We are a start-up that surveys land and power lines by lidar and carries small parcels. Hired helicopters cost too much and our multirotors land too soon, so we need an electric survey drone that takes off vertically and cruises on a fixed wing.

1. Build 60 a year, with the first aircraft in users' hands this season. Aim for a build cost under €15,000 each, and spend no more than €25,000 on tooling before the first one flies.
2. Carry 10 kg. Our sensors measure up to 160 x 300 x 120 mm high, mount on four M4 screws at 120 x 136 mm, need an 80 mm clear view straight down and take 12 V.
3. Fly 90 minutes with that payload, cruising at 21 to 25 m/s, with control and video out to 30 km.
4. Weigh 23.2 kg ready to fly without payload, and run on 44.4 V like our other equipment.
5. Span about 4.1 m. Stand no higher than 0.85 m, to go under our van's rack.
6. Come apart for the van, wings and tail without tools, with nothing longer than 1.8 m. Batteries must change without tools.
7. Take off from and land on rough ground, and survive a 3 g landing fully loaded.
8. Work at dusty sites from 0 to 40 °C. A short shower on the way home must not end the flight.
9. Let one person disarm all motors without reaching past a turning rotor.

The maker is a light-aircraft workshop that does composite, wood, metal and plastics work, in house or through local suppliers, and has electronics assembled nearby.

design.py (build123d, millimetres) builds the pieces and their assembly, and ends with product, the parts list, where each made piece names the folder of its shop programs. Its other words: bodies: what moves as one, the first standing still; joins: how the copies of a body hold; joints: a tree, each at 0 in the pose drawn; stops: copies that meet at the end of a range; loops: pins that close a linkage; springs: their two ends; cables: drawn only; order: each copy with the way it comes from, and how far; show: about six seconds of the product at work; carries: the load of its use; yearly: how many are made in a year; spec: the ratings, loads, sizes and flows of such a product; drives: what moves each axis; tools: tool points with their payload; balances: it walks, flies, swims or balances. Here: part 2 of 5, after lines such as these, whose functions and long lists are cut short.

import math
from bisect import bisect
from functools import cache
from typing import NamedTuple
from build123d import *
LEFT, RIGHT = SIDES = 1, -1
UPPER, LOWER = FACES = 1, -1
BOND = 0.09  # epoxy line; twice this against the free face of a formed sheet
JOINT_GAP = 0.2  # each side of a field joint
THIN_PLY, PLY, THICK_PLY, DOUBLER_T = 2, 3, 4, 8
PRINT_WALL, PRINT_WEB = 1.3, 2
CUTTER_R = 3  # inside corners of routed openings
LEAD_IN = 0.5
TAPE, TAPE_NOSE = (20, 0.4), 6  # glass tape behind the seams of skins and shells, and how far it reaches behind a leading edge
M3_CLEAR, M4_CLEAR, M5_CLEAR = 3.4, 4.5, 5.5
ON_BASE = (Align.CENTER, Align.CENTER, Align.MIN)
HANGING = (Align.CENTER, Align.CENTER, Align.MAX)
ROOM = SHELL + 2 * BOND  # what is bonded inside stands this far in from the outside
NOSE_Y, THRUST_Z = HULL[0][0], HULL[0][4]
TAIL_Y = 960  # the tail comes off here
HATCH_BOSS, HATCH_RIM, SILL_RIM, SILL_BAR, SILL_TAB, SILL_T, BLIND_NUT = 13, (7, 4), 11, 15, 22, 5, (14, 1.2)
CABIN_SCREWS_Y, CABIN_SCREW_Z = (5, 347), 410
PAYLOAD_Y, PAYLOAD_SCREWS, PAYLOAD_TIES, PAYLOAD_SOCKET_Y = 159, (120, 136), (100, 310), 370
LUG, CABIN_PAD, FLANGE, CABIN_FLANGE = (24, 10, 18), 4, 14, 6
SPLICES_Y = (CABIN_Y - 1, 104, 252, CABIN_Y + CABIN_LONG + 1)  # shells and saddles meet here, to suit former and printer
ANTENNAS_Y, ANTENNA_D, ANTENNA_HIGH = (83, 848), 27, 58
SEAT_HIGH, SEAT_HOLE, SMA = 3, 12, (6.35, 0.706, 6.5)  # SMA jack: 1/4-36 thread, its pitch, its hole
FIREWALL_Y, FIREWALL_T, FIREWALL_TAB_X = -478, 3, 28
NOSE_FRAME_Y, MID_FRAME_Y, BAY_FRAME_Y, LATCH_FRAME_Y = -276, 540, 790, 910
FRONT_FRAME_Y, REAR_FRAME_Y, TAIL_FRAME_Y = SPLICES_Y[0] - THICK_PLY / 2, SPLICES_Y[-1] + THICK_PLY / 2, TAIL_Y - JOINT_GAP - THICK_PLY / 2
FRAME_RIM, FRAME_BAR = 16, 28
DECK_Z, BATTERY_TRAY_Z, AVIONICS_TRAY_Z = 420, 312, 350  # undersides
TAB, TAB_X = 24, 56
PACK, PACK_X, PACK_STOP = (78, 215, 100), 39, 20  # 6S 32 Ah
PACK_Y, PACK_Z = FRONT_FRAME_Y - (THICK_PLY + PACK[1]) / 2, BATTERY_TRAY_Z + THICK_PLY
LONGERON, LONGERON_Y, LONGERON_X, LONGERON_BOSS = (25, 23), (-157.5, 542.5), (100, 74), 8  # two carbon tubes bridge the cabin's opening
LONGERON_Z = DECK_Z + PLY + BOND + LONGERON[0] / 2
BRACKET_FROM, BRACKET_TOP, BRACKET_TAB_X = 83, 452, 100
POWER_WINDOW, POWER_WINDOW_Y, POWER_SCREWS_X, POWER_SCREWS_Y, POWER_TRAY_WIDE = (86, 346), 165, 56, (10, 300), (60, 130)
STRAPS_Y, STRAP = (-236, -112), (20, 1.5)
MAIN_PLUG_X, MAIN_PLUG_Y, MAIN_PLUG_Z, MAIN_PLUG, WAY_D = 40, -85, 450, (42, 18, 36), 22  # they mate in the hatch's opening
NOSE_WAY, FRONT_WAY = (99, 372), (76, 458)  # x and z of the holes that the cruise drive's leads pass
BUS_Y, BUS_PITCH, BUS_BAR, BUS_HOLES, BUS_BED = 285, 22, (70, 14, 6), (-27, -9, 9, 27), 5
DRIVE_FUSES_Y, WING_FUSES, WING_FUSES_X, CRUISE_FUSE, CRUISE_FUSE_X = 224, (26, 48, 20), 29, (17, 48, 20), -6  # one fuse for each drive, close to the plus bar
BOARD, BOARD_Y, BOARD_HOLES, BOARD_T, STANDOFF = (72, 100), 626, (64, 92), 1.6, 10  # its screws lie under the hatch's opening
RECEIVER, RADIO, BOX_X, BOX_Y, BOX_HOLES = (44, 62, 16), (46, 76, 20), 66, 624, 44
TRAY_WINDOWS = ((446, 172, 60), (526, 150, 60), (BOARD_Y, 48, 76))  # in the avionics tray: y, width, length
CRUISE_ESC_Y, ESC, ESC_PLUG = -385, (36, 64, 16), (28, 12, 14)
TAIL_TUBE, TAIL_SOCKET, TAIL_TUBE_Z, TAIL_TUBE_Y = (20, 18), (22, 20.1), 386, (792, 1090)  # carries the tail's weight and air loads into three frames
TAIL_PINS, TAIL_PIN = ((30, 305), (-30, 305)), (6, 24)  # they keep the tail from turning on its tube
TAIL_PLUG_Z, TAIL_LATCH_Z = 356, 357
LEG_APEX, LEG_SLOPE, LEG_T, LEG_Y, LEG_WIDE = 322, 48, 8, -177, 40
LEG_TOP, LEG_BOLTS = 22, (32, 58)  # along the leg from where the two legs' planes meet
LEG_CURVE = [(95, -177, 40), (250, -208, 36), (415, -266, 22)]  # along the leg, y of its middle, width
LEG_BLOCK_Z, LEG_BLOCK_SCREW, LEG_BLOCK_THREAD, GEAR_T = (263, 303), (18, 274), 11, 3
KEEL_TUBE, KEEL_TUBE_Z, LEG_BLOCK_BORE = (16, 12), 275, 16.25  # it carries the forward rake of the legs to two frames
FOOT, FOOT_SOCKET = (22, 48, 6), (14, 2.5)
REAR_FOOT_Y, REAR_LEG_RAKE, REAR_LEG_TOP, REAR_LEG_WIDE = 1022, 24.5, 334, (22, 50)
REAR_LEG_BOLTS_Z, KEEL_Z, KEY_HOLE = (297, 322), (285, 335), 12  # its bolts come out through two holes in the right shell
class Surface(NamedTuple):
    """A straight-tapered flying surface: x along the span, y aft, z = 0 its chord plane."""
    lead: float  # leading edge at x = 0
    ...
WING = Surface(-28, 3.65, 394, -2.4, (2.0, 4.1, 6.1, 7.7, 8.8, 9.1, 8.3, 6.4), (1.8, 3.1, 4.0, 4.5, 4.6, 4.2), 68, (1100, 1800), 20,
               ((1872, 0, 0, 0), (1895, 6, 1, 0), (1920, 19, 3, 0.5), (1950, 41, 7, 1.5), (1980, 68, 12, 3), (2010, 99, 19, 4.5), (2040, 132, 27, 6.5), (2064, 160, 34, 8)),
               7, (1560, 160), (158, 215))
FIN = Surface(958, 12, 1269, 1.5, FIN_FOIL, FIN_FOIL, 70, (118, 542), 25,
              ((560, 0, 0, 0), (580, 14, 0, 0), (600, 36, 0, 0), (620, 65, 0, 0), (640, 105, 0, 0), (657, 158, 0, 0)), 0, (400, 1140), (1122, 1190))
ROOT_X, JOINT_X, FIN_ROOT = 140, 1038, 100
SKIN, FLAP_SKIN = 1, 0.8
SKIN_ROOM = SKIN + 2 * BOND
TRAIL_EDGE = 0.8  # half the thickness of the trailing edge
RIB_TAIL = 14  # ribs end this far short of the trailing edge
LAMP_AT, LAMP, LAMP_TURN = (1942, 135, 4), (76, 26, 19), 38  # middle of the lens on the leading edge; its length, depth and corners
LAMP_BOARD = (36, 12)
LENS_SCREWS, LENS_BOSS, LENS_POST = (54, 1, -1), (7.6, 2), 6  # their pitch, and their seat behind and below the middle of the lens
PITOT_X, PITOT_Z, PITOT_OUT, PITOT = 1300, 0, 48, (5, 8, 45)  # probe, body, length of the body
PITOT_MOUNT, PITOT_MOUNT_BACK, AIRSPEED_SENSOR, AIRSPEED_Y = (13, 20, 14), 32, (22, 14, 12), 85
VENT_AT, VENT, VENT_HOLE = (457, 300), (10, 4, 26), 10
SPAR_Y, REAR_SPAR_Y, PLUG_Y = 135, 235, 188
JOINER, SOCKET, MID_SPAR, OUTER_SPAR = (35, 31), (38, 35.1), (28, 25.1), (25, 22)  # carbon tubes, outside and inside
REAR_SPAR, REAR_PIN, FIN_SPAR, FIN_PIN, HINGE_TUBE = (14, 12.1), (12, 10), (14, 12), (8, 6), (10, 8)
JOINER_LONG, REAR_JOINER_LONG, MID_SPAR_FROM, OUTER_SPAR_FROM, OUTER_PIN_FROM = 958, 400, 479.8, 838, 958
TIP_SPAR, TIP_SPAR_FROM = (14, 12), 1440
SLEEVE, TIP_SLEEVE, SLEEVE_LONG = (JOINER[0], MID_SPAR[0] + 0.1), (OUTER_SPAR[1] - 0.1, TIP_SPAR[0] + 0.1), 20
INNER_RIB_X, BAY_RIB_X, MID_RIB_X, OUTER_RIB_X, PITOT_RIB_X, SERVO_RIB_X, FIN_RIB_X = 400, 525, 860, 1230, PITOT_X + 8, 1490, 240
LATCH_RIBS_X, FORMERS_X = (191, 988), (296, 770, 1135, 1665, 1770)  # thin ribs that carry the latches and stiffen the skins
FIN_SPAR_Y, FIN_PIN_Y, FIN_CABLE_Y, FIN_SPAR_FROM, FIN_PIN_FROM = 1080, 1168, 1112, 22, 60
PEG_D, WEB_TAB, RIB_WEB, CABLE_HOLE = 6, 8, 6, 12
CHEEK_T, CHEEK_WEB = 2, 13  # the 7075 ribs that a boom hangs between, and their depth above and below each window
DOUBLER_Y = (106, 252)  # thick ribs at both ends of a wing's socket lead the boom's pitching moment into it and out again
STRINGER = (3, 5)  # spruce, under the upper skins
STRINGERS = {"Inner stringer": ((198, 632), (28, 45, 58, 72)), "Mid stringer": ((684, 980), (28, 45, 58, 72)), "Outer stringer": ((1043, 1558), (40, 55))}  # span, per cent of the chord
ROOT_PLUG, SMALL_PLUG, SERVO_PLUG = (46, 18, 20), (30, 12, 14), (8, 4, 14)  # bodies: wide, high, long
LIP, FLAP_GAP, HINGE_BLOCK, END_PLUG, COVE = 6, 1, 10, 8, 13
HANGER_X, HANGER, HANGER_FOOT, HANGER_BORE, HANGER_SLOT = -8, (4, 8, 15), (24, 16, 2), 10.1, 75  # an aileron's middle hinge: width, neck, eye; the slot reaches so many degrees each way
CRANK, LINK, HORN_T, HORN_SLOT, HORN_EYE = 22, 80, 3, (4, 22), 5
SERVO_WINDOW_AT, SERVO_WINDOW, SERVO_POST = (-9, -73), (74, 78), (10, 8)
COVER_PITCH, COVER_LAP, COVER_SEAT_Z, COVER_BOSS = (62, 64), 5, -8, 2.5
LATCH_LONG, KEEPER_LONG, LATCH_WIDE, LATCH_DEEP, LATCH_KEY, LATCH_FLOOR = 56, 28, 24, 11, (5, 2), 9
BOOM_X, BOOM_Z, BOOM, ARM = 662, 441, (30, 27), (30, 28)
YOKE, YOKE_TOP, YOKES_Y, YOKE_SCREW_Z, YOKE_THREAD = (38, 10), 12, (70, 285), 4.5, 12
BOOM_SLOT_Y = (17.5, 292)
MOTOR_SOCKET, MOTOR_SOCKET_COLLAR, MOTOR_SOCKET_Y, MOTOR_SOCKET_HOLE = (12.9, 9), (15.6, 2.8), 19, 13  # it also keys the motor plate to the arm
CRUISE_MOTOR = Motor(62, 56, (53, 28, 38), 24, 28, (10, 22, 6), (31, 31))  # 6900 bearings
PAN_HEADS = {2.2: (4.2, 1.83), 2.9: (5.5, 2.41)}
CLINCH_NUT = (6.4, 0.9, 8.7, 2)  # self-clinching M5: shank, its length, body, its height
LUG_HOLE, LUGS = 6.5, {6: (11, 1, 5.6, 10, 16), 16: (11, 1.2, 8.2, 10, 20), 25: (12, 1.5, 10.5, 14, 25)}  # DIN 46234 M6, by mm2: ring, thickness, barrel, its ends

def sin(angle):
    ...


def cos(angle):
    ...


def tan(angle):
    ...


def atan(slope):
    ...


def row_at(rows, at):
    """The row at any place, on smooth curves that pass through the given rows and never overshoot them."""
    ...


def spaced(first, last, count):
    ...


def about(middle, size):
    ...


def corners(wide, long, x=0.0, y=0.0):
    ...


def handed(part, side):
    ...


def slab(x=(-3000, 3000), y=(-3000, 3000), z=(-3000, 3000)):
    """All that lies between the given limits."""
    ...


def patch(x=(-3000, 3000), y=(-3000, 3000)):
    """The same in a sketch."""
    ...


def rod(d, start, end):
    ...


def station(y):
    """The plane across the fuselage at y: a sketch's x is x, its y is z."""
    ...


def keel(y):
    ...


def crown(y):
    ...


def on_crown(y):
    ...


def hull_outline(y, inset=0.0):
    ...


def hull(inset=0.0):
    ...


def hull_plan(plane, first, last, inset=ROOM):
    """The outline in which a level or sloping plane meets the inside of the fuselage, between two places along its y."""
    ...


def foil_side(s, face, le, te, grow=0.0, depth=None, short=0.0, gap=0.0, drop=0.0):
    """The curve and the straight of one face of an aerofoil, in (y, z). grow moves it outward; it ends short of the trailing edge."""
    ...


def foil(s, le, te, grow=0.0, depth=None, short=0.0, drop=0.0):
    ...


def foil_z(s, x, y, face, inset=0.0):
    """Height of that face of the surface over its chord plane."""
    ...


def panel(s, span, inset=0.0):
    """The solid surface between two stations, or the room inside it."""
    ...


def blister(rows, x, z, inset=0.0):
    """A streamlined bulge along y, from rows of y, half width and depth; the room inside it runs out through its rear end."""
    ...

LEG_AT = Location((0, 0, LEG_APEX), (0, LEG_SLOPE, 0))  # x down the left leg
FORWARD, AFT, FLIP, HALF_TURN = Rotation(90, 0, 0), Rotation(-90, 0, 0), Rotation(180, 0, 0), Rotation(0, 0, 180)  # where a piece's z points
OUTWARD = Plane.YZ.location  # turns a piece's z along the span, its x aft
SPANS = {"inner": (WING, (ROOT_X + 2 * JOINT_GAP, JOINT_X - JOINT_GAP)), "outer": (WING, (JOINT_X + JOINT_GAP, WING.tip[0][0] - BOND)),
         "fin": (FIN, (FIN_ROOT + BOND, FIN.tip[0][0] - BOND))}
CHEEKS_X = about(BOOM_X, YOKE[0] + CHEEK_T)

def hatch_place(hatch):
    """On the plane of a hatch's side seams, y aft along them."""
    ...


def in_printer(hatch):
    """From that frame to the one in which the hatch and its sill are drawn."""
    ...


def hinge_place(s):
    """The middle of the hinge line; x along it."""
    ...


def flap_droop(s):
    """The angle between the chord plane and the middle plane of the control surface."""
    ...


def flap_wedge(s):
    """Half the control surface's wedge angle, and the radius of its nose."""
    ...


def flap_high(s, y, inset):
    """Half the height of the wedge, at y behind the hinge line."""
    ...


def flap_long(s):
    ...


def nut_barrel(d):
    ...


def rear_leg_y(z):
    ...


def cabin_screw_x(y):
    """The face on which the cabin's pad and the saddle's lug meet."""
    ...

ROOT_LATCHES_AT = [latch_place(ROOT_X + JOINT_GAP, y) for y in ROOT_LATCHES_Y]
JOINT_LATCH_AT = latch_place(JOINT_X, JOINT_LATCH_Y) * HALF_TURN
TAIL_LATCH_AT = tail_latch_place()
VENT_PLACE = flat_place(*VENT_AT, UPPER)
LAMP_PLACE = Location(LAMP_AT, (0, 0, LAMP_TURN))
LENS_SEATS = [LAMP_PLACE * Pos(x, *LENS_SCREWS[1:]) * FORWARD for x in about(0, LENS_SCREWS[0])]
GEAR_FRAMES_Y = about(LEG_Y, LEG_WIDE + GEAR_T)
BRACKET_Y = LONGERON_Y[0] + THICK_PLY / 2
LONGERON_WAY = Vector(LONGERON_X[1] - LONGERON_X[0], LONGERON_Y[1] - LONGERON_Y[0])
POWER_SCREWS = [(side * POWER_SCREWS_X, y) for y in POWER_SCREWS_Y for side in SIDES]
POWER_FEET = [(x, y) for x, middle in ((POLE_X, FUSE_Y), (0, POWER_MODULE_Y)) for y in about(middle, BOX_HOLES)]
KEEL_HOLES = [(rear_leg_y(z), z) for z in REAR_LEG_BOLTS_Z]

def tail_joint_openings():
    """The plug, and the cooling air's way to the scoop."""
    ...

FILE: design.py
def make_antenna_seat():
    """Bridges the seam of the aft shells; z = 0 on the spine."""
    with BuildPart() as seat:
        with Locations((0, 0, SEAT_HIGH)):
            Cylinder(ANTENNA_D / 2, 3 * SEAT_HIGH, align=HANGING)
        add(on_crown(ANTENNAS_Y[1]).inverse() * hull(-BOND), mode=Mode.SUBTRACT)
        with Locations((0, 0, SEAT_HIGH)):
            Cylinder(SEAT_HOLE / 2 - BOND, SEAT_HIGH + PRINT_WEB + 1, align=HANGING)
            Hole(SMA[2] / 2)
    return seat.part


# ---------------------------------------------------------------- frames and trays
def slots(places, wide, high):
    return [patch(about(u, wide + 2 * BOND), about(v, high + 2 * BOND)) for u, v in places]


def tray_slots(z, thick, x=TAB_X):
    return slots([(side * x, z + thick / 2) for side in SIDES], TAB, thick)


def tabs(y, long, x=TAB_X):
    """Two tabs from y onward."""
    return [patch(about(side * x, TAB), sorted((y, y + long))) for side in SIDES]


def keel_slots():
    return slots([(side * (LEG_T + GEAR_T) / 2, sum(KEEL_Z) / 2) for side in SIDES], GEAR_T, TAB)


def frame_ring(y, *bars):
    """A frame's rim, and its cross bars between the given heights."""
    narrow = y + math.copysign(THICK_PLY / 2, y)
    with BuildSketch() as ring:
        add(hull_outline(narrow, ROOM))
        add(hull_outline(narrow, ROOM + FRAME_RIM).cut(*[patch(y=bar) for bar in bars]), mode=Mode.SUBTRACT)
    return ring.sketch


def longeron_centres(y):
    x = LONGERON_X[0] + (y - LONGERON_Y[0]) * LONGERON_WAY.X / LONGERON_WAY.Y
    return [(side * x, LONGERON_Z) for side in SIDES]


def longeron_holes(y):
    return [Face(Wire.make_circle(LONGERON[0] / 2 + 2 * BOND, Plane((x, z, 0)))) for x, z in longeron_centres(y)]


def longeron_bosses(y):
    """They tie the longerons to a frame's rim."""
    high = LONGERON[0] + 2 * LONGERON_BOSS
    with BuildSketch() as bosses:
        with Locations([(x + math.copysign(high, x), z) for x, z in longeron_centres(y)]):
            SlotCenterToCenter(2 * high, high)
        add(hull_outline(y + THICK_PLY / 2, ROOM + 1), mode=Mode.INTERSECT)
    return bosses.sketch


def make_firewall():
    with BuildPart() as wall:
        with BuildSketch():
            add(hull_outline(FIREWALL_Y, ROOM))
            add(tray_slots(BATTERY_TRAY_Z, THICK_PLY, FIREWALL_TAB_X), mode=Mode.SUBTRACT)
            with Locations((0, THRUST_Z)):
                Circle(WAY_D / 2 - 2, mode=Mode.SUBTRACT)
                with GridLocations(*CRUISE_MOTOR.holes, 2, 2):
                    Circle(M4_CLEAR / 2, mode=Mode.SUBTRACT)
                with Locations((0, MOTOR_SOCKET_Y)):
                    Circle(MOTOR_SOCKET_HOLE / 2, mode=Mode.SUBTRACT)
                with PolarLocations(CRUISE_MOTOR.d / 2 + 15, 5, 0, 180, endpoint=True):
                    Circle(WAY_D / 2, mode=Mode.SUBTRACT)
        extrude(amount=FIREWALL_T / 2, both=True)
    return wall.part


def make_nose_frame():
    """Stands on the battery tray; its cross bar is the packs' end stop."""
    with BuildPart() as frame:
        with BuildSketch():
            add(hull_outline(NOSE_FRAME_Y - THICK_PLY / 2, ROOM))
            add(patch(y=(PACK_Z, PACK_Z + PACK[2])), mode=Mode.INTERSECT)
            add(patch(about(0, 2 * PACK_X + PACK[0] + 8), (PACK_Z + PACK_STOP, 600)), mode=Mode.SUBTRACT)
            add(tabs(PACK_Z, -THICK_PLY))
            with Locations([(side * NOSE_WAY[0], NOSE_WAY[1]) for side in SIDES]):
                Circle(WAY_D / 2 - 2, mode=Mode.SUBTRACT)
        extrude(amount=THICK_PLY / 2, both=True)
    return frame.part


def make_front_frame():
    with BuildPart() as frame:
        with BuildSketch():
            add(frame_ring(FRONT_FRAME_Y, about(BATTERY_TRAY_Z, FRAME_BAR), (DECK_Z - FRAME_BAR / 2, MAIN_PLUG_Z + FRAME_BAR)))
            add(patch(about(0, FRAME_BAR + KEEL_TUBE[0]), (keel(FRONT_FRAME_Y) + FRAME_RIM / 2, BATTERY_TRAY_Z)))
            add([*tray_slots(BATTERY_TRAY_Z, THICK_PLY), *tray_slots(DECK_Z, PLY), *longeron_holes(FRONT_FRAME_Y)], mode=Mode.SUBTRACT)
            add(slots([(side * MAIN_PLUG_X, MAIN_PLUG_Z) for side in SIDES], *MAIN_PLUG[:2]), mode=Mode.SUBTRACT)
            with Locations([(side * FRONT_WAY[0], FRONT_WAY[1]) for side in SIDES]):
                Circle(WAY_D / 2 - 2, mode=Mode.SUBTRACT)
            with Locations((0, KEEL_TUBE_Z)):
                Circle(KEEL_TUBE[0] / 2 + BOND, mode=Mode.SUBTRACT)
        extrude(amount=THICK_PLY / 2, both=True)
    return frame.part


def make_rear_frame():
    with BuildPart() as frame:
        with BuildSketch():
            add(frame_ring(REAR_FRAME_Y, about(AVIONICS_TRAY_Z, FRAME_BAR), (DECK_Z - FRAME_BAR / 2, DECK_Z + FRAME_BAR / 3)))
            add(longeron_bosses(REAR_FRAME_Y))
            add([*tray_slots(AVIONICS_TRAY_Z, PLY), *tray_slots(DECK_Z, PLY), *longeron_holes(REAR_FRAME_Y)], mode=Mode.SUBTRACT)
        extrude(amount=THICK_PLY / 2, both=True)
    return frame.part


def make_mid_frame():
    """An arch on the avionics tray: it holds the longerons' rear ends."""
    with BuildPart() as frame:
        with BuildSketch():
            add(frame_ring(MID_FRAME_Y))
            add(longeron_bosses(MID_FRAME_Y))
            add(patch(y=(AVIONICS_TRAY_Z + PLY, 600)), mode=Mode.INTERSECT)
            add(longeron_holes(MID_FRAME_Y), mode=Mode.SUBTRACT)
        extrude(amount=THICK_PLY / 2, both=True)
    return frame.part


def make_bracket():
    """Stands on the battery tray beside a pack, and holds a longeron's front end."""
    with BuildPart() as bracket:
        with BuildSketch():
            add(hull_outline(LONGERON_Y[0], ROOM))
            add(patch((BRACKET_FROM, ROOT_X), (PACK_Z, BRACKET_TOP)), mode=Mode.INTERSECT)
            add(tabs(PACK_Z, -THICK_PLY, BRACKET_TAB_X)[0])
            add(longeron_holes(BRACKET_Y)[0], mode=Mode.SUBTRACT)
            with Locations(NOSE_WAY):
                Circle(WAY_D / 2 - 2, mode=Mode.SUBTRACT)
        extrude(amount=THICK_PLY / 2, both=True)
    return bracket.part


def tail_socket_post(y):
    """From a frame's cross bar up to its rim."""
    return patch(about(0, TAIL_SOCKET[0] + FRAME_RIM), (TAIL_LATCH_Z, crown(y) - FRAME_RIM / 2))


def tail_socket_hole():
    return Face(Wire.make_circle(TAIL_SOCKET[0] / 2 + BOND, Plane((0, TAIL_TUBE_Z, 0))))


def make_bay_frame():
    with BuildPart() as frame:
        with BuildSketch():
            add(frame_ring(BAY_FRAME_Y, about(AVIONICS_TRAY_Z, FRAME_BAR)))
            add([patch(about(0, FRAME_BAR), (KEEL_Z[0], AVIONICS_TRAY_Z)), tail_socket_post(BAY_FRAME_Y)])
            add([*tray_slots(AVIONICS_TRAY_Z, PLY), *keel_slots(), tail_socket_hole()], mode=Mode.SUBTRACT)
        extrude(amount=THICK_PLY / 2, both=True)
    return frame.part


def tail_latch_slots(rear_y):
    """The housings' notches in a frame whose rear face is there."""
    inward = TAIL_LATCH_AT.x_axis.direction
    floor = TAIL_LATCH_AT.position.X + (rear_y - TAIL_Y) * inward.X / inward.Y - LATCH_DEEP - 2 * BOND
    return slots([(side * (floor + LATCH_DEEP), TAIL_LATCH_Z) for side in SIDES], 2 * LATCH_DEEP, LATCH_WIDE)


def make_latch_frame():
    """Notched over the keel cheeks, under the front ends of the tail latches."""
    bar = about(TAIL_LATCH_Z, LATCH_WIDE + 2 * FRAME_RIM)
    with BuildPart() as frame:
        with BuildSketch():
            add(frame_ring(LATCH_FRAME_Y, bar))
            add(tail_socket_post(LATCH_FRAME_Y))
            add(patch(y=(bar[0] + 1, 600)), mode=Mode.INTERSECT)
            add(slots([(x, KEEL_Z[1] - TAB / 2) for x in about(0, LEG_T + GEAR_T)], GEAR_T, TAB), mode=Mode.SUBTRACT)
            add([*tail_latch_slots(LATCH_FRAME_Y + THICK_PLY / 2), tail_socket_hole()], mode=Mode.SUBTRACT)
            with Locations((0, TAIL_LATCH_Z)):
                SlotOverall(4 * WAY_D, WAY_D, mode=Mode.SUBTRACT)
        extrude(amount=THICK_PLY / 2, both=True)
    return frame.part


def make_tail_frame():
    with BuildPart() as frame:
        with BuildSketch():
            add(hull_outline(TAIL_Y - JOINT_GAP, ROOM))
            add([tail_joint_openings(), *keel_slots(), *tail_latch_slots(TAIL_Y), tail_socket_hole()], mode=Mode.SUBTRACT)
            with Locations(*TAIL_PINS):
                Circle(TAIL_PIN[0] / 2 + 0.1, mode=Mode.SUBTRACT)
        extrude(amount=THICK_PLY / 2, both=True)
    return frame.part


def belly_web(y, thick, tab_x):
    """Between the belly and the battery tray, round the keel tube."""
    with BuildSketch() as web:
        add(hull_outline(y - thick / 2, ROOM))
        add(patch(y=(0, BATTERY_TRAY_Z)), mode=Mode.INTERSECT)
        add(tabs(BATTERY_TRAY_Z, THICK_PLY, tab_x))
        with Locations((0, KEEL_TUBE_Z)):
            Circle(KEEL_TUBE[0] / 2 + BOND, mode=Mode.SUBTRACT)
    return web.sketch


def make_gear_frame(k):
    """The leg block is screwed between the front (0) and the rear (1) one."""
    with BuildPart() as frame:
        with BuildSketch():
            add(belly_web(GEAR_FRAMES_Y[k], GEAR_T, TAB_X))
            with Locations([(side * LEG_BLOCK_SCREW[0], LEG_BLOCK_SCREW[1]) for side in SIDES]):
                Circle(M5_CLEAR / 2, mode=Mode.SUBTRACT)
            with Locations([(side * TAB_X, BATTERY_TRAY_Z - WAY_D) for side in SIDES]):
                SlotOverall(2 * WAY_D, WAY_D, mode=Mode.SUBTRACT)
        extrude(amount=GEAR_T / 2, both=True)
    return frame.part


def make_keel_frame():
    """Under the nose frame, and over the front feet."""
    with BuildPart() as frame:
        extrude(belly_web(NOSE_FRAME_Y, THICK_PLY, FIREWALL_TAB_X), THICK_PLY / 2, dir=(0, 0, 1), both=True)
    return frame.part


def make_battery_tray():
    front, rear = FIREWALL_Y + FIREWALL_T, FRONT_FRAME_Y - THICK_PLY / 2
    with BuildPart() as tray:
        with BuildSketch():
            add(hull_plan(Plane.XY.offset(BATTERY_TRAY_Z), front, rear))
            add([*tabs(front, -FIREWALL_T, FIREWALL_TAB_X), *tabs(rear, THICK_PLY)])
            add(slots([(side * TAB_X, y) for side in SIDES for y in GEAR_FRAMES_Y], TAB, GEAR_T), mode=Mode.SUBTRACT)
            standing = (TAB_X, NOSE_FRAME_Y), (FIREWALL_TAB_X, NOSE_FRAME_Y), (BRACKET_TAB_X, BRACKET_Y)
            add(slots([(side * x, y) for side in SIDES for x, y in standing], TAB, THICK_PLY), mode=Mode.SUBTRACT)
            with Locations([(side * (along / cos(LEG_SLOPE) - (LEG_APEX - PACK_Z + THICK_PLY / 2) * tan(LEG_SLOPE)), LEG_Y) for side in SIDES for along in LEG_BOLTS]):
                Circle(WAY_D / 2, mode=Mode.SUBTRACT)  # the key's way to the legs' screws
            add(slots([(side * (PACK_X + (PACK[0] + THICK_PLY) / 2), y) for side in SIDES for y in STRAPS_Y], THICK_PLY, STRAP[0]), mode=Mode.SUBTRACT)
            with Locations([(0, y) for y in about(CRUISE_ESC_Y, BOX_HOLES)]):
                Circle(M3_CLEAR / 2, mode=Mode.SUBTRACT)
            with Locations([(side * PACK_X, CRUISE_ESC_Y) for side in SIDES]):
                SlotOverall(2 * ESC[1], WAY_D, 90, mode=Mode.SUBTRACT)
            with Locations([(side * PACK_X, y) for side in SIDES for y in STRAPS_Y]):
                Circle(WAY_D, mode=Mode.SUBTRACT)
        extrude(amount=THICK_PLY)
    return tray.part


def make_deck():
    front, rear = SPLICES_Y[0], SPLICES_Y[-1]
    with BuildPart() as deck:
        with BuildSketch():
            add(hull_plan(Plane.XY.offset(DECK_Z + PLY), front, rear, PRINT_WALL + 0.4))
            add([*tabs(front, -THICK_PLY), *tabs(rear, THICK_PLY)])
            add(slots([(side * (cabin_screw_x(y) + LUG[1]), y) for side in SIDES for y in CABIN_SCREWS_Y], 4 * LUG[1], LUG[0]), mode=Mode.SUBTRACT)
            with Locations((0, POWER_WINDOW_Y)):
                RectangleRounded(*POWER_WINDOW, 2 * CUTTER_R, mode=Mode.SUBTRACT)
            with Locations(*POWER_SCREWS):
                Circle(nut_barrel(4) / 2 + BOND, mode=Mode.SUBTRACT)
            add(slots([(0, PAYLOAD_SOCKET_Y)], *SMALL_PLUG[:2]), mode=Mode.SUBTRACT)
        extrude(amount=PLY)
    return deck.part


def make_power_tray():
    """Carries power module, fuses and bus bars, and drops out of the deck once the cabin is off."""
    spine, across = POWER_TRAY_WIDE
    with BuildPart() as tray:
        with BuildSketch():
            add(patch(about(0, spine), POWER_SCREWS_Y))
            add(patch(about(0, 2 * WING_FUSES_X + WING_FUSES[0]), about(DRIVE_FUSES_Y, WING_FUSES[1])))
            for y, long in zip(POWER_SCREWS_Y, (FRAME_BAR, spine)):
                with Locations((0, y)):
                    RectangleRounded(across, long, 2 * CUTTER_R)
            for places, d in ((POWER_SCREWS, M4_CLEAR), (POWER_FEET, M3_CLEAR)):
                with Locations(*places):
                    Circle(d / 2, mode=Mode.SUBTRACT)
        extrude(amount=-PLY)
    return tray.part


def make_avionics_tray():
    front, rear = REAR_FRAME_Y + THICK_PLY / 2, BAY_FRAME_Y - THICK_PLY / 2
    with BuildPart() as tray:
        with BuildSketch():
            add(hull_plan(Plane.XY.offset(AVIONICS_TRAY_Z), front, rear))
            add([*tabs(front, -THICK_PLY), *tabs(rear, THICK_PLY)])
            with Locations(*corners(*BOARD_HOLES, y=BOARD_Y)):
                Circle(M3_CLEAR / 2, mode=Mode.SUBTRACT)
            for y, wide, long in TRAY_WINDOWS:
                with Locations((0, y)):
                    RectangleRounded(wide, long, WAY_D, mode=Mode.SUBTRACT)
        extrude(amount=PLY)
    return tray.part


def make_keel_cheek():
    """Two of them hold the rear leg, and the left one carries its nuts; drawn in (y, z)."""
    front, rear = BAY_FRAME_Y + THICK_PLY / 2, TAIL_FRAME_Y - THICK_PLY / 2
    with BuildPart() as cheek:
        with BuildSketch():
            add([patch((front, rear), KEEL_Z), patch((front - THICK_PLY, rear + THICK_PLY), about(sum(KEEL_Z) / 2, TAB))])
            with Locations(KEEL_HOLES):
                Circle(CLINCH_NUT[0] / 2, mode=Mode.SUBTRACT)
            with Locations([(y, sum(KEEL_Z) / 2) for y in (front + 1.6 * WAY_D, rear - 1.4 * WAY_D)]):
                SlotOverall(2 * WAY_D, WAY_D, mode=Mode.SUBTRACT)
        extrude(amount=GEAR_T / 2, both=True)
    return cheek.part


def make_sill(hatch):
    """Bonded under the edge of a hatch's opening; a tab at each end carries a nut."""
    lying = in_printer(hatch)
    with BuildPart() as sill:
        with BuildSketch(Plane(lying)):
            add(patch(about(0, 2 * ROOT_X), (0, hatch.long)))
            add(hull_plan(Plane(hatch_place(hatch)), SILL_BAR, hatch.long - SILL_BAR, ROOM + SILL_RIM), mode=Mode.SUBTRACT)
            with Locations([(0, along) for along in hatch.screws]):
                Circle(SILL_TAB / 2)
                Circle(nut_barrel(hatch.thread) / 2 + BOND, mode=Mode.SUBTRACT)
        extrude(amount=-SILL_T)
        add(lying * hatch_place(hatch).inverse() * hull(ROOM), mode=Mode.INTERSECT)
    return sill.part


def make_bus_bed():
    with BuildPart() as bed:
        with BuildSketch():
            RectangleRounded(BUS_BAR[0] + 4 * PRINT_WEB, BUS_PITCH + BUS_BAR[1] + 4 * PRINT_WEB, 3)
        extrude(amount=BUS_BED + PRINT_WEB)
        Box(BUS_BAR[0], PRINT_WEB, BUS_BED + 3 * BUS_BAR[2], align=ON_BASE)  # wall between the poles
        with Locations((0, 0, BUS_BED)), GridLocations(0, BUS_PITCH, 1, 2):
            Box(BUS_BAR[0] + 2 * BOND, BUS_BAR[1] + 2 * BOND, BUS_BAR[2], align=ON_BASE, mode=Mode.SUBTRACT)
            with Locations([(x, 0) for x in BUS_HOLES]):
                Hole(LUG_HOLE / 2, BUS_BED - PRINT_WALL)
    return bed.part


def make_bus_bar():
    with BuildPart() as bar:
        with BuildSketch():
            RectangleRounded(*BUS_BAR[:2], 2)
            with Locations([(x, 0) for x in BUS_HOLES]):
                Circle(6 / 2, mode=Mode.SUBTRACT)  # M6
        extrude(amount=BUS_BAR[2])
    return bar.part


def make_regulator_board():
    with BuildPart() as board:
        with BuildSketch():
            Rectangle(*BOARD)
            with GridLocations(*BOARD_HOLES, 2, 2):
                Circle(3.2 / 2, mode=Mode.SUBTRACT)  # M3
        extrude(amount=BOARD_T)
    return board.part


# ---------------------------------------------------------------- legs
def make_front_leg():
    """x down the leg."""
    with BuildPart() as leg:
        with BuildSketch():
            with BuildLine():
                edges = [[(x, y + way * wide / 2) for x, y, wide in LEG_CURVE] for way in (-1, 1)]
                for edge in edges:
                    ThreePointArc(*edge)
                Polyline(edges[0][0], (LEG_TOP, edges[0][0][1]), (LEG_TOP, edges[1][0][1]), edges[1][0])
                Line(edges[0][-1], edges[1][-1])
            make_face()
            with Locations([(x, LEG_Y) for x in LEG_BOLTS]):
                Circle(M5_CLEAR / 2, mode=Mode.SUBTRACT)
        extrude(amount=LEG_T / 2, both=True)
    return leg.part


def make_foot(side):
    """Drawn upright, with z = 0 on the floor under the leg's end."""
    (_, y0, _), (x1, y1, _), (x2, y2, wide) = LEG_CURVE
    end = (LEG_AT * Pos(x2, y2)).position
    leg = Pos(-end.X, -end.Y) * LEG_AT
    deep, wall = FOOT_SOCKET
    drift = deep * 1.3 * (y1 - y2) / (x2 - x1)  # the leg curves within the socket
    with BuildPart() as foot:
        with BuildSketch():
            SlotOverall(FOOT[1], FOOT[0], 90)
        extrude(amount=FOOT[2])
        fillet(foot.edges().group_by(Axis.Z)[-1], FOOT[2] / 2)
        with BuildSketch(Plane.XY.offset(FOOT[2] / 2)):
            RectangleRounded(FOOT[0] - 2 * wall, wide + 2 * wall, wall)
        with BuildSketch(Plane(leg * Pos(x2, y2) * OUTWARD)):
            RectangleRounded(wide + 2 * wall, LEG_T + 2 * wall, wall)
        loft()
        with BuildSketch(Plane(leg * Pos(x2, y2) * OUTWARD)):
            with Locations((drift / 2, 0)):
                RectangleRounded(wide + drift + 2 * wall, LEG_T + 2 * wall, wall)
        extrude(amount=-deep)
        add(leg * slab((x2 - 2 * deep, x2), (y2 - wide / 2 - BOND, y2 + wide / 2 + drift + 1), about(0, LEG_T + 2 * BOND)), mode=Mode.SUBTRACT)
    return handed(foot.part, side)


def make_rear_leg():
    """Drawn in (y, z); its round end stands on the floor."""
    tip, top = (wide / 2 for wide in REAR_LEG_WIDE)
    toe, head = Vector(rear_leg_y(tip), tip), Vector(rear_leg_y(REAR_LEG_TOP), REAR_LEG_TOP)
    across = Vector(cos(REAR_LEG_RAKE), sin(REAR_LEG_RAKE)) * tip
    with BuildPart() as leg:
        with BuildSketch():
            with BuildLine():
                ThreePointArc(toe - across, toe - Vector(0, tip), toe + across)
                Polyline(toe + across, head + Vector(top, 0), head - Vector(top, 0), toe - across)
            make_face()
            with Locations(KEEL_HOLES):
                Circle(M5_CLEAR / 2, mode=Mode.SUBTRACT)
        extrude(amount=LEG_T / 2, both=True)
    return leg.part


def make_leg_block():
    """Drawn in (x, z); the legs lie on its sloping faces."""
    apex = LEG_APEX - LEG_T / 2 / cos(LEG_SLOPE)
    low, high = LEG_BLOCK_Z
    with BuildPart() as block:
        with BuildSketch():
            with Locations((0, low)):
                Trapezoid(2 * (apex - low) / tan(LEG_SLOPE), high - low, LEG_SLOPE, align=(Align.CENTER, Align.MIN))
            add(patch(about(0, 2 * (apex - low - 3) / tan(LEG_SLOPE))), mode=Mode.INTERSECT)
            with Locations((0, KEEL_TUBE_Z)):
                Circle(LEG_BLOCK_BORE / 2, mode=Mode.SUBTRACT)
        extrude(amount=LEG_WIDE / 2, both=True)
        for mouth in leg_block_holes():
            with Locations(mouth):
                Hole(5 / 2, LEG_BLOCK_THREAD)  # M5
    return block.part


def leg_block_holes():
    """The mouths of its tapped holes, z outward: four for the legs, then four for the gear frames."""
    into = station(LEG_Y).location.inverse()
    legs = [into * turn * LEG_AT * Pos(x, 0, -LEG_T / 2) for x in LEG_BOLTS for turn in (Pos(Y=LEG_Y), Pos(Y=LEG_Y) * HALF_TURN)]
    ends = [Pos(side * LEG_BLOCK_SCREW[0], LEG_BLOCK_SCREW[1]) * turn * Pos(Z=LEG_WIDE / 2) for side in SIDES for turn in (Rotation(), FLIP)]
    return legs + ends


# ---------------------------------------------------------------- wing and fin skins
def skin_section(s, x, face):
    outer = foil_side(s, face, s.le(x), s.te(x), gap=BOND)
    meets = (SKIN * math.hypot(1, s.slope(face)) + BOND - TRAIL_EDGE) / s.slope(face)  # the inside runs out this far from the trailing edge
    inner = foil_side(s, face, s.le(x), s.te(x), -SKIN, short=meets, gap=BOND)
    with BuildSketch() as section:
        with BuildLine():
            add([*outer, inner[0]])
            Polyline(outer[1] @ 1, (s.te(x), face * BOND), ((inner[1] @ 1).X, face * BOND), inner[1] @ 0)
            Line(inner[0] @ 0, outer[0] @ 0)
        make_face()
    return section.face()


def in_plan(place):
    return Location((place.position.X, place.position.Y), atan(place.x_axis.direction.Y / place.x_axis.direction.X) + 180 * (place.x_axis.direction.X < 0))

def skin_openings(name, face):
    """What is routed through a skin, in plan: each a rounded rectangle, as place, size in x and y, and corner radius."""
    s, _ = SPANS[name]
    openings = []

    def notch(latch, first, last):
        wide = (LATCH_WIDE + 0.6) * latch.z_axis.direction.Z
        openings.append((in_plan(latch) * Pos((first + last) / 2), last - first, wide, CUTTER_R))

    if name != "inner":
        hinge = in_plan(hinge_place(s))
        openings.append((hinge * Pos(0, s.hinge / 2), flap_long(s) + 2 * FLAP_GAP, s.hinge + 2 * LIP, CUTTER_R))
        if face == LOWER:
            openings.append((hinge * Pos(*SERVO_WINDOW_AT), *SERVO_WINDOW, COVER_LAP))
    if name == "inner" and face == UPPER:
        for latch in (*ROOT_LATCHES_AT, JOINT_LATCH_AT):
            notch(latch, -2 * CUTTER_R, LATCH_LONG + 0.3)
        openings.append((in_plan(VENT_PLACE), VENT_HOLE, VENT_HOLE + 2, VENT_HOLE / 2 - 0.5))
    if name == "inner" and face == LOWER:
        openings.append((Pos(BOOM_X, sum(BOOM_SLOT_Y) / 2), YOKE[0] + 0.4, BOOM_SLOT_Y[1] - BOOM_SLOT_Y[0], YOKE[0] / 2 - 2))
        openings.append((Pos(BOOM_X, YOKES_Y[1] - YOKE[1]), YOKE[0] + 0.6, 4 * YOKE[1], CUTTER_R))
    if name == "outer" and face == UPPER:
        notch(JOINT_LATCH_AT, -KEEPER_LONG - 0.3, 2 * CUTTER_R)
    return openings


def make_skin(name, face, side):
    s, span = SPANS[name]
    with BuildPart() as skin:
        loft([Plane.YZ.offset(x) * skin_section(s, x, face) for x in span], ruled=True)
        for place, long, wide, corner in skin_openings(name, face):
            with BuildSketch(), Locations(place):
                RectangleRounded(long, wide, corner)
            extrude(amount=face * 50, mode=Mode.SUBTRACT)
        if name == "outer" and side == LEFT:
            add(rod(PITOT[0] + 1, (PITOT_X, s.le(PITOT_X) - 5, PITOT_Z), (PITOT_X, s.le(PITOT_X) + 10, PITOT_Z)), mode=Mode.SUBTRACT)
    return handed(skin.part, side)


def tape_span(name):
    """Between a panel's end ribs."""
    first, last = SPANS[name][1]
    return first + THICK_PLY + 1, last - THICK_PLY - 1


def make_edge_tape(name, side):
    """Laps both skins inside the leading edge."""
    s, span = SPANS[name][0], tape_span(name)
    with BuildPart() as tape:
        with BuildSketch():
            Polygon(*[(x, s.le(x) + way * TAPE_NOSE) for way in (-1, 1) for x in span[::-way]], align=None)
        extrude(amount=TAPE[0], both=True)
        add(panel(s, SPANS[name][1], SKIN_ROOM), mode=Mode.INTERSECT)
        add(panel(s, SPANS[name][1], SKIN_ROOM + TAPE[1]), mode=Mode.SUBTRACT)
        if name == "outer" and side == LEFT:
            add(slab(about(PITOT_X, PITOT[1] + 2), z=(-TAPE[0], PITOT_Z + PITOT[0] / 2 + 0.5)), mode=Mode.SUBTRACT)
    return handed(tape.part, side)


# ---------------------------------------------------------------- ribs, webs and tubes
class Rib(NamedTuple):
    s: Surface
    x: float
    thick: float
    holes: tuple  # y and diameter, at the height of the tubes
    windows: tuple  # from y to y
    plug: tuple = ()
    latches: tuple = ()
    web: float = RIB_WEB
    chord: tuple = ()  # a doubler reaches only from y to y


RIBS = {
    "root": Rib(WING, SPANS["inner"][1][0] + THICK_PLY / 2, THICK_PLY, ((SPAR_Y, SOCKET[0]), (REAR_SPAR_Y, REAR_SPAR[0])), ((2, 42),), ROOT_PLUG, ROOT_LATCHES_AT),
    "root doubler": Rib(WING, SPANS["inner"][1][0] + THICK_PLY + BOND + DOUBLER_T / 2, DOUBLER_T, ((SPAR_Y, SOCKET[0]), (REAR_SPAR_Y, REAR_SPAR[0])), (), ROOT_PLUG,
                        chord=DOUBLER_Y),
    "root latch": Rib(WING, LATCH_RIBS_X[0], THIN_PLY, ((SPAR_Y, SOCKET[0]), (REAR_SPAR_Y, REAR_SPAR[0])), ((6, 44), (162, 220)), (), ROOT_LATCHES_AT),
    "inner former": Rib(WING, FORMERS_X[0], THIN_PLY, ((SPAR_Y, SOCKET[0]), (REAR_SPAR_Y, REAR_SPAR[0])), ((14, 106), (162, 220), (252, 296))),
    "inner": Rib(WING, INNER_RIB_X, PLY, ((SPAR_Y, SOCKET[0]), (REAR_SPAR_Y, REAR_SPAR[0])), ((20, 106), (162, 220), (252, 292))),
    "bay": Rib(WING, BAY_RIB_X, THIN_PLY, ((SPAR_Y, SOCKET[0]), (REAR_SPAR_Y, REAR_SPAR[0])), ((28, 106), (162, 220), (252, 288))),
    "boom doubler": Rib(WING, CHEEKS_X[0] - (CHEEK_T + DOUBLER_T) / 2 - BOND, DOUBLER_T, ((SPAR_Y, SOCKET[0]), (REAR_SPAR_Y, REAR_SPAR[0])), ((167, 209),),
                        web=CHEEK_WEB, chord=DOUBLER_Y),
    "inner cheek": Rib(WING, CHEEKS_X[0], CHEEK_T, ((SPAR_Y, MID_SPAR[0]), (REAR_SPAR_Y, REAR_SPAR[0])), ((84, 108), (167, 209)), web=CHEEK_WEB),
    "outer cheek": Rib(WING, CHEEKS_X[1], CHEEK_T, ((SPAR_Y, MID_SPAR[0]), (REAR_SPAR_Y, REAR_SPAR[0])), ((84, 108), (167, 209)), web=CHEEK_WEB),
    "mid former": Rib(WING, FORMERS_X[1], THIN_PLY, ((SPAR_Y, MID_SPAR[0]), (REAR_SPAR_Y, REAR_SPAR[0])), ((42, 112), (158, 218))),
    "mid": Rib(WING, MID_RIB_X, PLY, ((SPAR_Y, MID_SPAR[0]), (REAR_SPAR_Y, REAR_SPAR[0])), ((48, 112), (158, 218))),
    "joint latch": Rib(WING, LATCH_RIBS_X[1], THIN_PLY, ((SPAR_Y, MID_SPAR[0]), (REAR_SPAR_Y, REAR_SPAR[0])), ((56, 112), (158, 218)), (), (JOINT_LATCH_AT,)),
    "joint": Rib(WING, SPANS["inner"][1][1] - THICK_PLY / 2, THICK_PLY, ((SPAR_Y, MID_SPAR[0]), (REAR_SPAR_Y, REAR_SPAR[0])), ((58, 112),), SMALL_PLUG, (JOINT_LATCH_AT,)),
    "outer root": Rib(WING, SPANS["outer"][1][0] + THICK_PLY / 2, THICK_PLY, ((SPAR_Y, OUTER_SPAR[0]), (REAR_SPAR_Y, REAR_PIN[0])), (), SMALL_PLUG, (JOINT_LATCH_AT,)),
    "outer former": Rib(WING, FORMERS_X[2], THIN_PLY, ((SPAR_Y, OUTER_SPAR[0]), (REAR_SPAR_Y, REAR_PIN[0])), ((66, 114), (156, 218))),
    "outer": Rib(WING, OUTER_RIB_X, PLY, ((SPAR_Y, OUTER_SPAR[0]), (REAR_SPAR_Y, REAR_PIN[0])), ((72, 114), (156, 218))),
    "pitot": Rib(WING, PITOT_RIB_X, PLY, ((SPAR_Y, OUTER_SPAR[0]),), ((156, 228),)),
    "servo": Rib(WING, SERVO_RIB_X, THIN_PLY, ((SPAR_Y, OUTER_SPAR[0]),), ((156, 226),)),
    "spar end": Rib(WING, WING.web[0], PLY, ((SPAR_Y, OUTER_SPAR[0]),), ((92, 116), (172, 222))),
    "aileron former": Rib(WING, FORMERS_X[3], THIN_PLY, ((SPAR_Y, TIP_SPAR[0]),), ((152, 214),)),
    "tip former": Rib(WING, FORMERS_X[4], THIN_PLY, ((SPAR_Y, TIP_SPAR[0]),), ((152, 214),)),
    "tip": Rib(WING, SPANS["outer"][1][1] - PLY / 2, PLY, ((SPAR_Y, TIP_SPAR[0]), *[(y, PEG_D) for y in WING.pegs]), ((106, 122), (170, 204))),
    "fin root": Rib(FIN, SPANS["fin"][1][0] + PLY / 2, PLY, ((FIN_SPAR_Y, FIN_SPAR[0]), (FIN_PIN_Y, FIN_PIN[0]), (FIN_CABLE_Y, CABLE_HOLE)), ((1010, 1062),)),
    "fin": Rib(FIN, FIN_RIB_X, PLY, ((FIN_SPAR_Y, FIN_SPAR[0]), (FIN_PIN_Y, FIN_PIN[0])), ((1034, 1066), (1096, 1154))),
    "fin spar end": Rib(FIN, FIN.web[0], PLY, ((FIN_SPAR_Y, FIN_SPAR[0]),), ((1096, 1130), (1150, 1180))),
    "fin tip": Rib(FIN, SPANS["fin"][1][1] - PLY / 2, PLY, tuple((y, PEG_D) for y in FIN.pegs), ((1150, 1178),)),
}


def rib_place(name):
    return Pos(RIBS[name].x) * OUTWARD


def stringer_seat(x, share):
    """Where a stringer at that per cent of the chord meets the skin, in (y, z)."""
    y = WING.le(x) + (WING.te(x) - WING.le(x)) * share / 100
    ahead, behind = (foil_z(WING, x, edge, UPPER, SKIN_ROOM) for edge in about(y, STRINGER[0]))
    return Location((y, (ahead + behind) / 2), atan((behind - ahead) / STRINGER[0]))


def stringer_places(name):
    """x along each, z out through the skin."""
    span, shares = STRINGERS[name]
    places = []
    for share in shares:
        first, last = (Pos(x) * OUTWARD * stringer_seat(x, share) for x in span)
        along = last.position - first.position
        places.append(Plane(first.position + along / 2, along, along.cross(first.x_axis.direction)).location)
    return places


def make_stringer(name):
    first, last = STRINGERS[name][0]
    with BuildPart() as stringer:
        Box(last - first, *STRINGER, align=HANGING)
    return stringer.part


def make_rib(name):
    """Drawn in (y, z)."""
    s, x, thick, holes, windows, plug, latches, web, chord = RIBS[name]
    x += thick / 2
    notches = [stringer_seat(x, share) for span, shares in STRINGERS.values() for share in shares if s is WING and span[0] < x < span[1]]
    taped = any(surface is s and tape_span(key)[0] < x < tape_span(key)[1] for key, (surface, _) in SPANS.items())
    with BuildPart() as rib:
        with BuildSketch():
            add(foil(s, s.le(x), s.te(x), -SKIN_ROOM, short=RIB_TAIL))
            if taped:
                add(patch(chord or (s.le(x) + TAPE_NOSE + 1, s.te(x))), mode=Mode.INTERSECT)
            if s.flap[0] < x < s.flap[1]:
                with Locations(Location((s.te(x) - s.hinge, hinge_place(s).position.Z), -flap_droop(s))):
                    add(patch((-COVE - PLY - 2 * BOND, s.hinge + 10)), mode=Mode.SUBTRACT)
            for y, d in holes:
                with Locations((y, s.axis_z * (d != PEG_D) + peg_z(s) * (d == PEG_D))):
                    Circle(d / 2 + BOND / 2, mode=Mode.SUBTRACT)
            for notch in notches:
                with Locations(notch):
                    Rectangle(STRINGER[0] + 4 * BOND, 2 * (STRINGER[1] + BOND), mode=Mode.SUBTRACT)
            for window in windows:
                top, bottom = (face * min(face * foil_z(s, x, y, face, web) for y in (window[0] + 4, window[1] - 4)) for face in FACES)
                top = min([top, *[at.position.Y - STRINGER[1] - 4 for at in notches if window[0] < at.position.X < window[1]]])
                with Locations((sum(window) / 2, (top + bottom) / 2)):
                    SlotOverall(window[1] - window[0], round(top - bottom), mode=Mode.SUBTRACT)
            if plug:
                add(slots([(PLUG_Y, s.axis_z)], *plug[:2]), mode=Mode.SUBTRACT)
            for latch in latches:
                with Locations(Location((latch.position.Y, latch.position.Z), -atan(latch.z_axis.direction.Y / latch.z_axis.direction.Z))):
                    add(slots([(0, 0)], LATCH_WIDE, 2 * LATCH_DEEP), mode=Mode.SUBTRACT)
            if "cheek" in name:
                with Locations([(y, YOKE_SCREW_Z) for y in YOKES_Y]):
                    Circle(M4_CLEAR / 2, mode=Mode.SUBTRACT)
            if name == "outer root":
                add(slots([(AIRSPEED_Y, s.axis_z)], *AIRSPEED_SENSOR[:2]), mode=Mode.SUBTRACT)
            if s is FIN and x > s.web[0]:
                add(slots([(s.web[1], peg_z(s))], PLY, WEB_TAB), mode=Mode.SUBTRACT)
        extrude(amount=thick / 2, both=True)
    return rib.part


def peg_z(s):
    """Half way up the tip rib."""
    return round(sum(foil_z(s, s.tip[0][0], s.web[1], face) for face in FACES) / 2)


def make_tip_web(s):
    """Drawn in (x, z)."""
    ends = s.web[0] + PLY / 2, s.tip[0][0] - BOND - PLY
    with BuildPart() as web:
        with BuildSketch():
            Polygon(*[(x, face * min(face * foil_z(s, x, y, face, SKIN_ROOM) for y in about(s.web[1], PLY))) for face in FACES for x in ends[::-face]], align=None)
            add(patch((ends[0] - PLY, ends[1] + PLY), about(peg_z(s), WEB_TAB)))
        extrude(amount=PLY / 2, both=True)
    return web.part


def make_cove_web(s):
    """Closes the wing or fin ahead of its control surface."""
    with BuildPart() as web:
        Box(flap_long(s) + 2 * (FLAP_GAP + HINGE_BLOCK), 2 * flap_high(s, -COVE, SKIN_ROOM), PLY)
    return web.part


TUBES = {  # bought carbon tubes: size, span, y
    "Centre socket": (SOCKET, (-ROOT_X, ROOT_X), SPAR_Y),
    "Longeron": (LONGERON, about(0, LONGERON_WAY.Y), 0),
    "Keel tube": (KEEL_TUBE, (NOSE_FRAME_Y - THICK_PLY / 2, SPLICES_Y[0]), 0),
    "Tail tube": (TAIL_TUBE, TAIL_TUBE_Y, 0),
    "Tail socket": (TAIL_SOCKET, (BAY_FRAME_Y - THICK_PLY / 2, TAIL_Y - JOINT_GAP), 0),
    "Joiner": (JOINER, about(0, JOINER_LONG), SPAR_Y),
    "Rear joiner": (REAR_PIN, about(0, REAR_JOINER_LONG), REAR_SPAR_Y),
    "Wing socket": (SOCKET, (SPANS["inner"][1][0], CHEEKS_X[0] - CHEEK_T / 2), SPAR_Y),
    "Mid spar": (MID_SPAR, (MID_SPAR_FROM, SPANS["inner"][1][1]), SPAR_Y),
    "Rear spar": (REAR_SPAR, SPANS["inner"][1], REAR_SPAR_Y),
    "Outer spar": (OUTER_SPAR, (OUTER_SPAR_FROM, WING.web[0] + PLY / 2), SPAR_Y),
    "Tip spar": (TIP_SPAR, (TIP_SPAR_FROM, SPANS["outer"][1][1]), SPAR_Y),
    "Outer pin": (REAR_PIN, (OUTER_PIN_FROM, OUTER_RIB_X + PLY / 2), REAR_SPAR_Y),
    "Fin spar": (FIN_SPAR, (FIN_SPAR_FROM, FIN.web[0] + PLY / 2), FIN_SPAR_Y),
    "Fin pin": (FIN_PIN, (FIN_PIN_FROM, FIN_RIB_X + PLY / 2), FIN_PIN_Y),
    "Aileron tube": (HINGE_TUBE, about(0, flap_long(WING) + 2 * (FLAP_GAP + HINGE_BLOCK)), 0),
    "Ruddervator tube": (HINGE_TUBE, about(0, flap_long(FIN) + 2 * (FLAP_GAP + HINGE_BLOCK)), 0),
}
SLIDING_TUBES = ("Centre socket", "Tail tube", "Tail socket", "Joiner", "Rear joiner", "Wing socket", "Mid spar", "Rear spar", "Outer spar", "Outer pin")


def tube_place(name):
    _, span, y = TUBES[name]
    return Pos(sum(span) / 2, y)


def make_tube(name):
    """Along x; those of the field joints have chamfered ends."""
    size, span, _ = TUBES[name]
    with BuildPart() as tube:
        with BuildSketch(Plane.YZ):
            Circle(size[0] / 2)
            Circle(size[1] / 2, mode=Mode.SUBTRACT)
        extrude(amount=(span[1] - span[0]) / 2, both=True)
        if name in SLIDING_TUBES:
            chamfer(tube.edges().filter_by(GeomType.CIRCLE), round((size[0] - size[1]) / 6, 1))
    return tube.part


def make_sleeve(size):
    """Centres one spar in a larger one."""
    with BuildPart() as sleeve:
        Cylinder(size[0] / 2, SLEEVE_LONG, align=ON_BASE)
        Hole(size[1] / 2)
        chamfer(sleeve.edges().filter_by(GeomType.CIRCLE), LEAD_IN)
    return sleeve.part


# ---------------------------------------------------------------- tips and what sits on the wing
@cache
def tip_body(s, inset=0.0):
    """The raked tip, or the room inside it."""
    first, last = s.tip[0][0], s.tip[-1][0]
    span = (first + PRINT_WEB, first + 0.75 * (last - first)) if inset else (first, last)
    sections = []
    for x in spaced(*span, 11):
        _, back, ahead, rise = row_at(s.tip, x)
        rake = row_at(s.tip, x + 1)[1] - back
        le, te = s.le(x) + back + inset * (math.hypot(1, rake) - 1), s.te(x) - ahead
        sections.append(Pos(Z=rise) * (Plane.YZ.offset(x) * foil(s, le, te, -inset, short=inset * RIB_TAIL)))
    with BuildPart() as body:
        loft(sections)
    return body.part


def lamp_bay(grow=0.0):
    with BuildPart() as bay:
        with BuildSketch(), Locations(Pos(*LAMP_AT[:2]) * Rotation(0, 0, LAMP_TURN)):
            RectangleRounded(LAMP[0] + 2 * grow, 2 * (LAMP[1] + grow), LAMP[2] + grow)
        extrude(amount=30, both=True)
    return bay.part


def make_tip(s, side):
    first = s.tip[0][0]
    with BuildPart() as tip:
        add(tip_body(s))
        add(tip_body(s, PRINT_WALL) - lamp_bay(PRINT_WEB) if s is WING else tip_body(s, PRINT_WALL), mode=Mode.SUBTRACT)
        add([rod(PEG_D, (first - 2 * PLY, y, peg_z(s)), (first + 1, y, peg_z(s))) for y in s.pegs])
        for ahead, behind in RIBS["tip" if s is WING else "fin tip"].windows:  # lamp lead and powder pass here
            with BuildSketch(Plane.YZ.offset(first)), Locations(((ahead + behind) / 2, peg_z(s))):
                SlotOverall(behind - ahead, WEB_TAB)
            extrude(amount=PRINT_WEB + 1, mode=Mode.SUBTRACT)
        if s is WING:
            add(lamp_bay(), mode=Mode.SUBTRACT)
            add(LAMP_PLACE * rod(5, (0, LAMP[1] - 1, 0), (0, LAMP[1] + PRINT_WEB + 1, 0)), mode=Mode.SUBTRACT)
            with Locations([seat * Pos(Z=-LENS_BOSS[1]) for seat in LENS_SEATS]):
                Cylinder(LENS_POST / 2, LAMP[1] - LENS_SCREWS[1] - LENS_BOSS[1], align=HANGING)
                Hole(1.8 / 2, 10)
    return handed(tip.part, side)


def make_lens(side):
    """Clear, with a sunk screw at each end."""
    bosses = [seat * rod(LENS_BOSS[0], (0, 0, -LENS_BOSS[1]), (0, 0, LAMP[1])) for seat in LENS_SEATS]
    with BuildPart() as lens:
        add(tip_body(WING))
        add(lamp_bay(-2 * BOND), mode=Mode.INTERSECT)
        add(tip_body(WING, PRINT_WALL) - bosses, mode=Mode.SUBTRACT)
        with Locations(LENS_SEATS):
            Cylinder(PAN_HEADS[2.2][0] / 2 + 0.3, 10, align=ON_BASE, mode=Mode.SUBTRACT)
            Hole(2.5 / 2, LENS_BOSS[1])
    return handed(lens.part, side)


def make_lamp_board():
    with BuildPart() as board:
        Box(*LAMP_BOARD, BOARD_T, align=ON_BASE)
    return board.part


def make_vent():
    """Lets the wing breathe, and dry out."""
    half, high, long = VENT
    rows = [(long * (share - 0.6), half * wide, high * tall) for share, wide, tall in ((0, 0.7, 0.6), (0.3, 0.95, 0.9), (1, 1, 1))]
    with BuildPart() as vent:
        add(blister(rows, 0, 0))
        add(blister([(y + 2 * (y < 0), wide - 2, tall) for y, wide, tall in rows], 0, 0, 1), mode=Mode.SUBTRACT)
        split(bisect_by=Plane.XY)
    return vent.part


def make_pitot_mount():
    """Bonded to the side of a rib."""
    with BuildPart() as mount:
        Box(PITOT_MOUNT[0], PITOT_MOUNT[1], PITOT_MOUNT[2])
        fillet(mount.edges().filter_by(Axis.Y).group_by(Axis.X)[0], PITOT_MOUNT[2] / 3)
        add(rod(PITOT[1] + BOND, (0, -PITOT_MOUNT[1], 0), (0, PITOT_MOUNT[1], 0)), mode=Mode.SUBTRACT)
    return mount.part


# ---------------------------------------------------------------- control surfaces: x along the hinge, y aft
def flap_flat(s):
    """Length of each flat of the folded skin: the two meet at the trailing edge."""
    half, nose = flap_wedge(s)
    return ((nose - FLAP_SKIN) * cos(half) - BOND / 2) / sin(half)


def flap_section(s, inset, short=0.0):
    half, nose = flap_wedge(s)
    start = Vector(sin(half), cos(half)) * (nose - inset)
    end = start + Vector(cos(half), -sin(half)) * (flap_flat(s) - short)
    with BuildSketch() as section:
        with BuildLine():
            ThreePointArc(start, (inset - nose, 0), (start.X, -start.Y))
            Polyline(start, end, (end.X, -end.Y), (start.X, -start.Y))
        make_face()
    return section.sketch


def make_flap_skin(s):
    with BuildPart() as skin:
        with BuildSketch(Plane.YZ):
            add(flap_section(s, 0))
            add(flap_section(s, FLAP_SKIN), mode=Mode.SUBTRACT)
            add(patch((s.hinge / 2, s.hinge + 1), about(0, BOND)), mode=Mode.SUBTRACT)
        extrude(amount=flap_long(s) / 2, both=True)
        add(slab(about(0, HORN_T + 2 * BOND), HORN_SLOT, (-20, 0)), mode=Mode.SUBTRACT)
        if s is WING:  # the middle hinge's slot
            with BuildSketch(Plane.YZ.offset(HANGER_X)):
                Polygon((0, 0), *[(-COVE, z) for z in about(0, 2 * COVE * tan(HANGER_SLOT))[::-1]], align=None)
            extrude(amount=HANGER[0] / 2 + FLAP_GAP, both=True, mode=Mode.SUBTRACT)
    return skin.part


def make_flap_plug(s):
    """Closes an end of the control surface and holds it on its tube."""
    with BuildPart() as plug:
        with BuildSketch(Plane.YZ):
            add(flap_section(s, FLAP_SKIN + BOND, short=8))
            Circle(HINGE_TUBE[0] / 2 + BOND / 2, mode=Mode.SUBTRACT)
        extrude(amount=END_PLUG / 2, both=True)
    return plug.part


def make_hinge_block(s):
    """The plain bearing at each end of the control surface."""
    ends = -COVE, s.hinge - RIB_TAIL
    with BuildPart() as block:
        with BuildSketch(Plane.YZ):
            Polygon(*[(y, face * flap_high(s, y, SKIN_ROOM)) for face in FACES for y in ends[::-face]], align=None)
            Circle(HINGE_TUBE[0] / 2 + 0.15, mode=Mode.SUBTRACT)
        extrude(amount=HINGE_BLOCK / 2, both=True)
        chamfer(block.edges().filter_by(GeomType.CIRCLE), LEAD_IN)
    return block.part


def make_hanger():
    """An aileron's middle hinge, beside the horn; its foot is bonded to the cove web."""
    wide, neck, eye = HANGER
    with BuildPart() as hanger:
        with BuildSketch(Plane.YZ):
            Circle(eye / 2)
            add(patch((BOND - COVE, 0), about(0, neck)))
            Circle(HANGER_BORE / 2, mode=Mode.SUBTRACT)
        extrude(amount=wide / 2, both=True)
        with Locations(Pos(Y=BOND - COVE) * AFT):
            Box(*HANGER_FOOT, align=ON_BASE)
    return hanger.part


def horn_eye(s):
    return Vector(sin(flap_droop(s)), -cos(flap_droop(s))) * CRANK


def make_horn(s):
    """Drawn in (y, z)."""
    front, rear = HORN_SLOT[0] + 0.3, HORN_SLOT[1] - 0.3
    eye, root = horn_eye(s), -flap_wedge(s)[1] - 1
    with BuildPart() as horn:
        with BuildSketch():
            with Locations(eye):
                Circle(HORN_EYE)
            Polygon((front, root), eye + Vector(-cos(35), sin(35)) * HORN_EYE, eye + Vector(cos(45), -sin(45)) * HORN_EYE, (rear, root),
                    *[(y, flap_high(s, y, FLAP_SKIN + BOND)) for y in (rear, front)], align=None)
            Circle(HINGE_TUBE[0] / 2 + BOND, mode=Mode.SUBTRACT)
            with Locations(eye):
                Circle(3 / 2, mode=Mode.SUBTRACT)  # M3
        extrude(amount=HORN_T / 2, both=True)
    return horn.part


def round_the_servo(s, inset):
    """The surface, or the room inside it, in the frame of the hinge."""
    return hinge_place(s).inverse() * panel(s, about(sum(s.flap) / 2, 2 * SERVO_WINDOW[0]), inset)
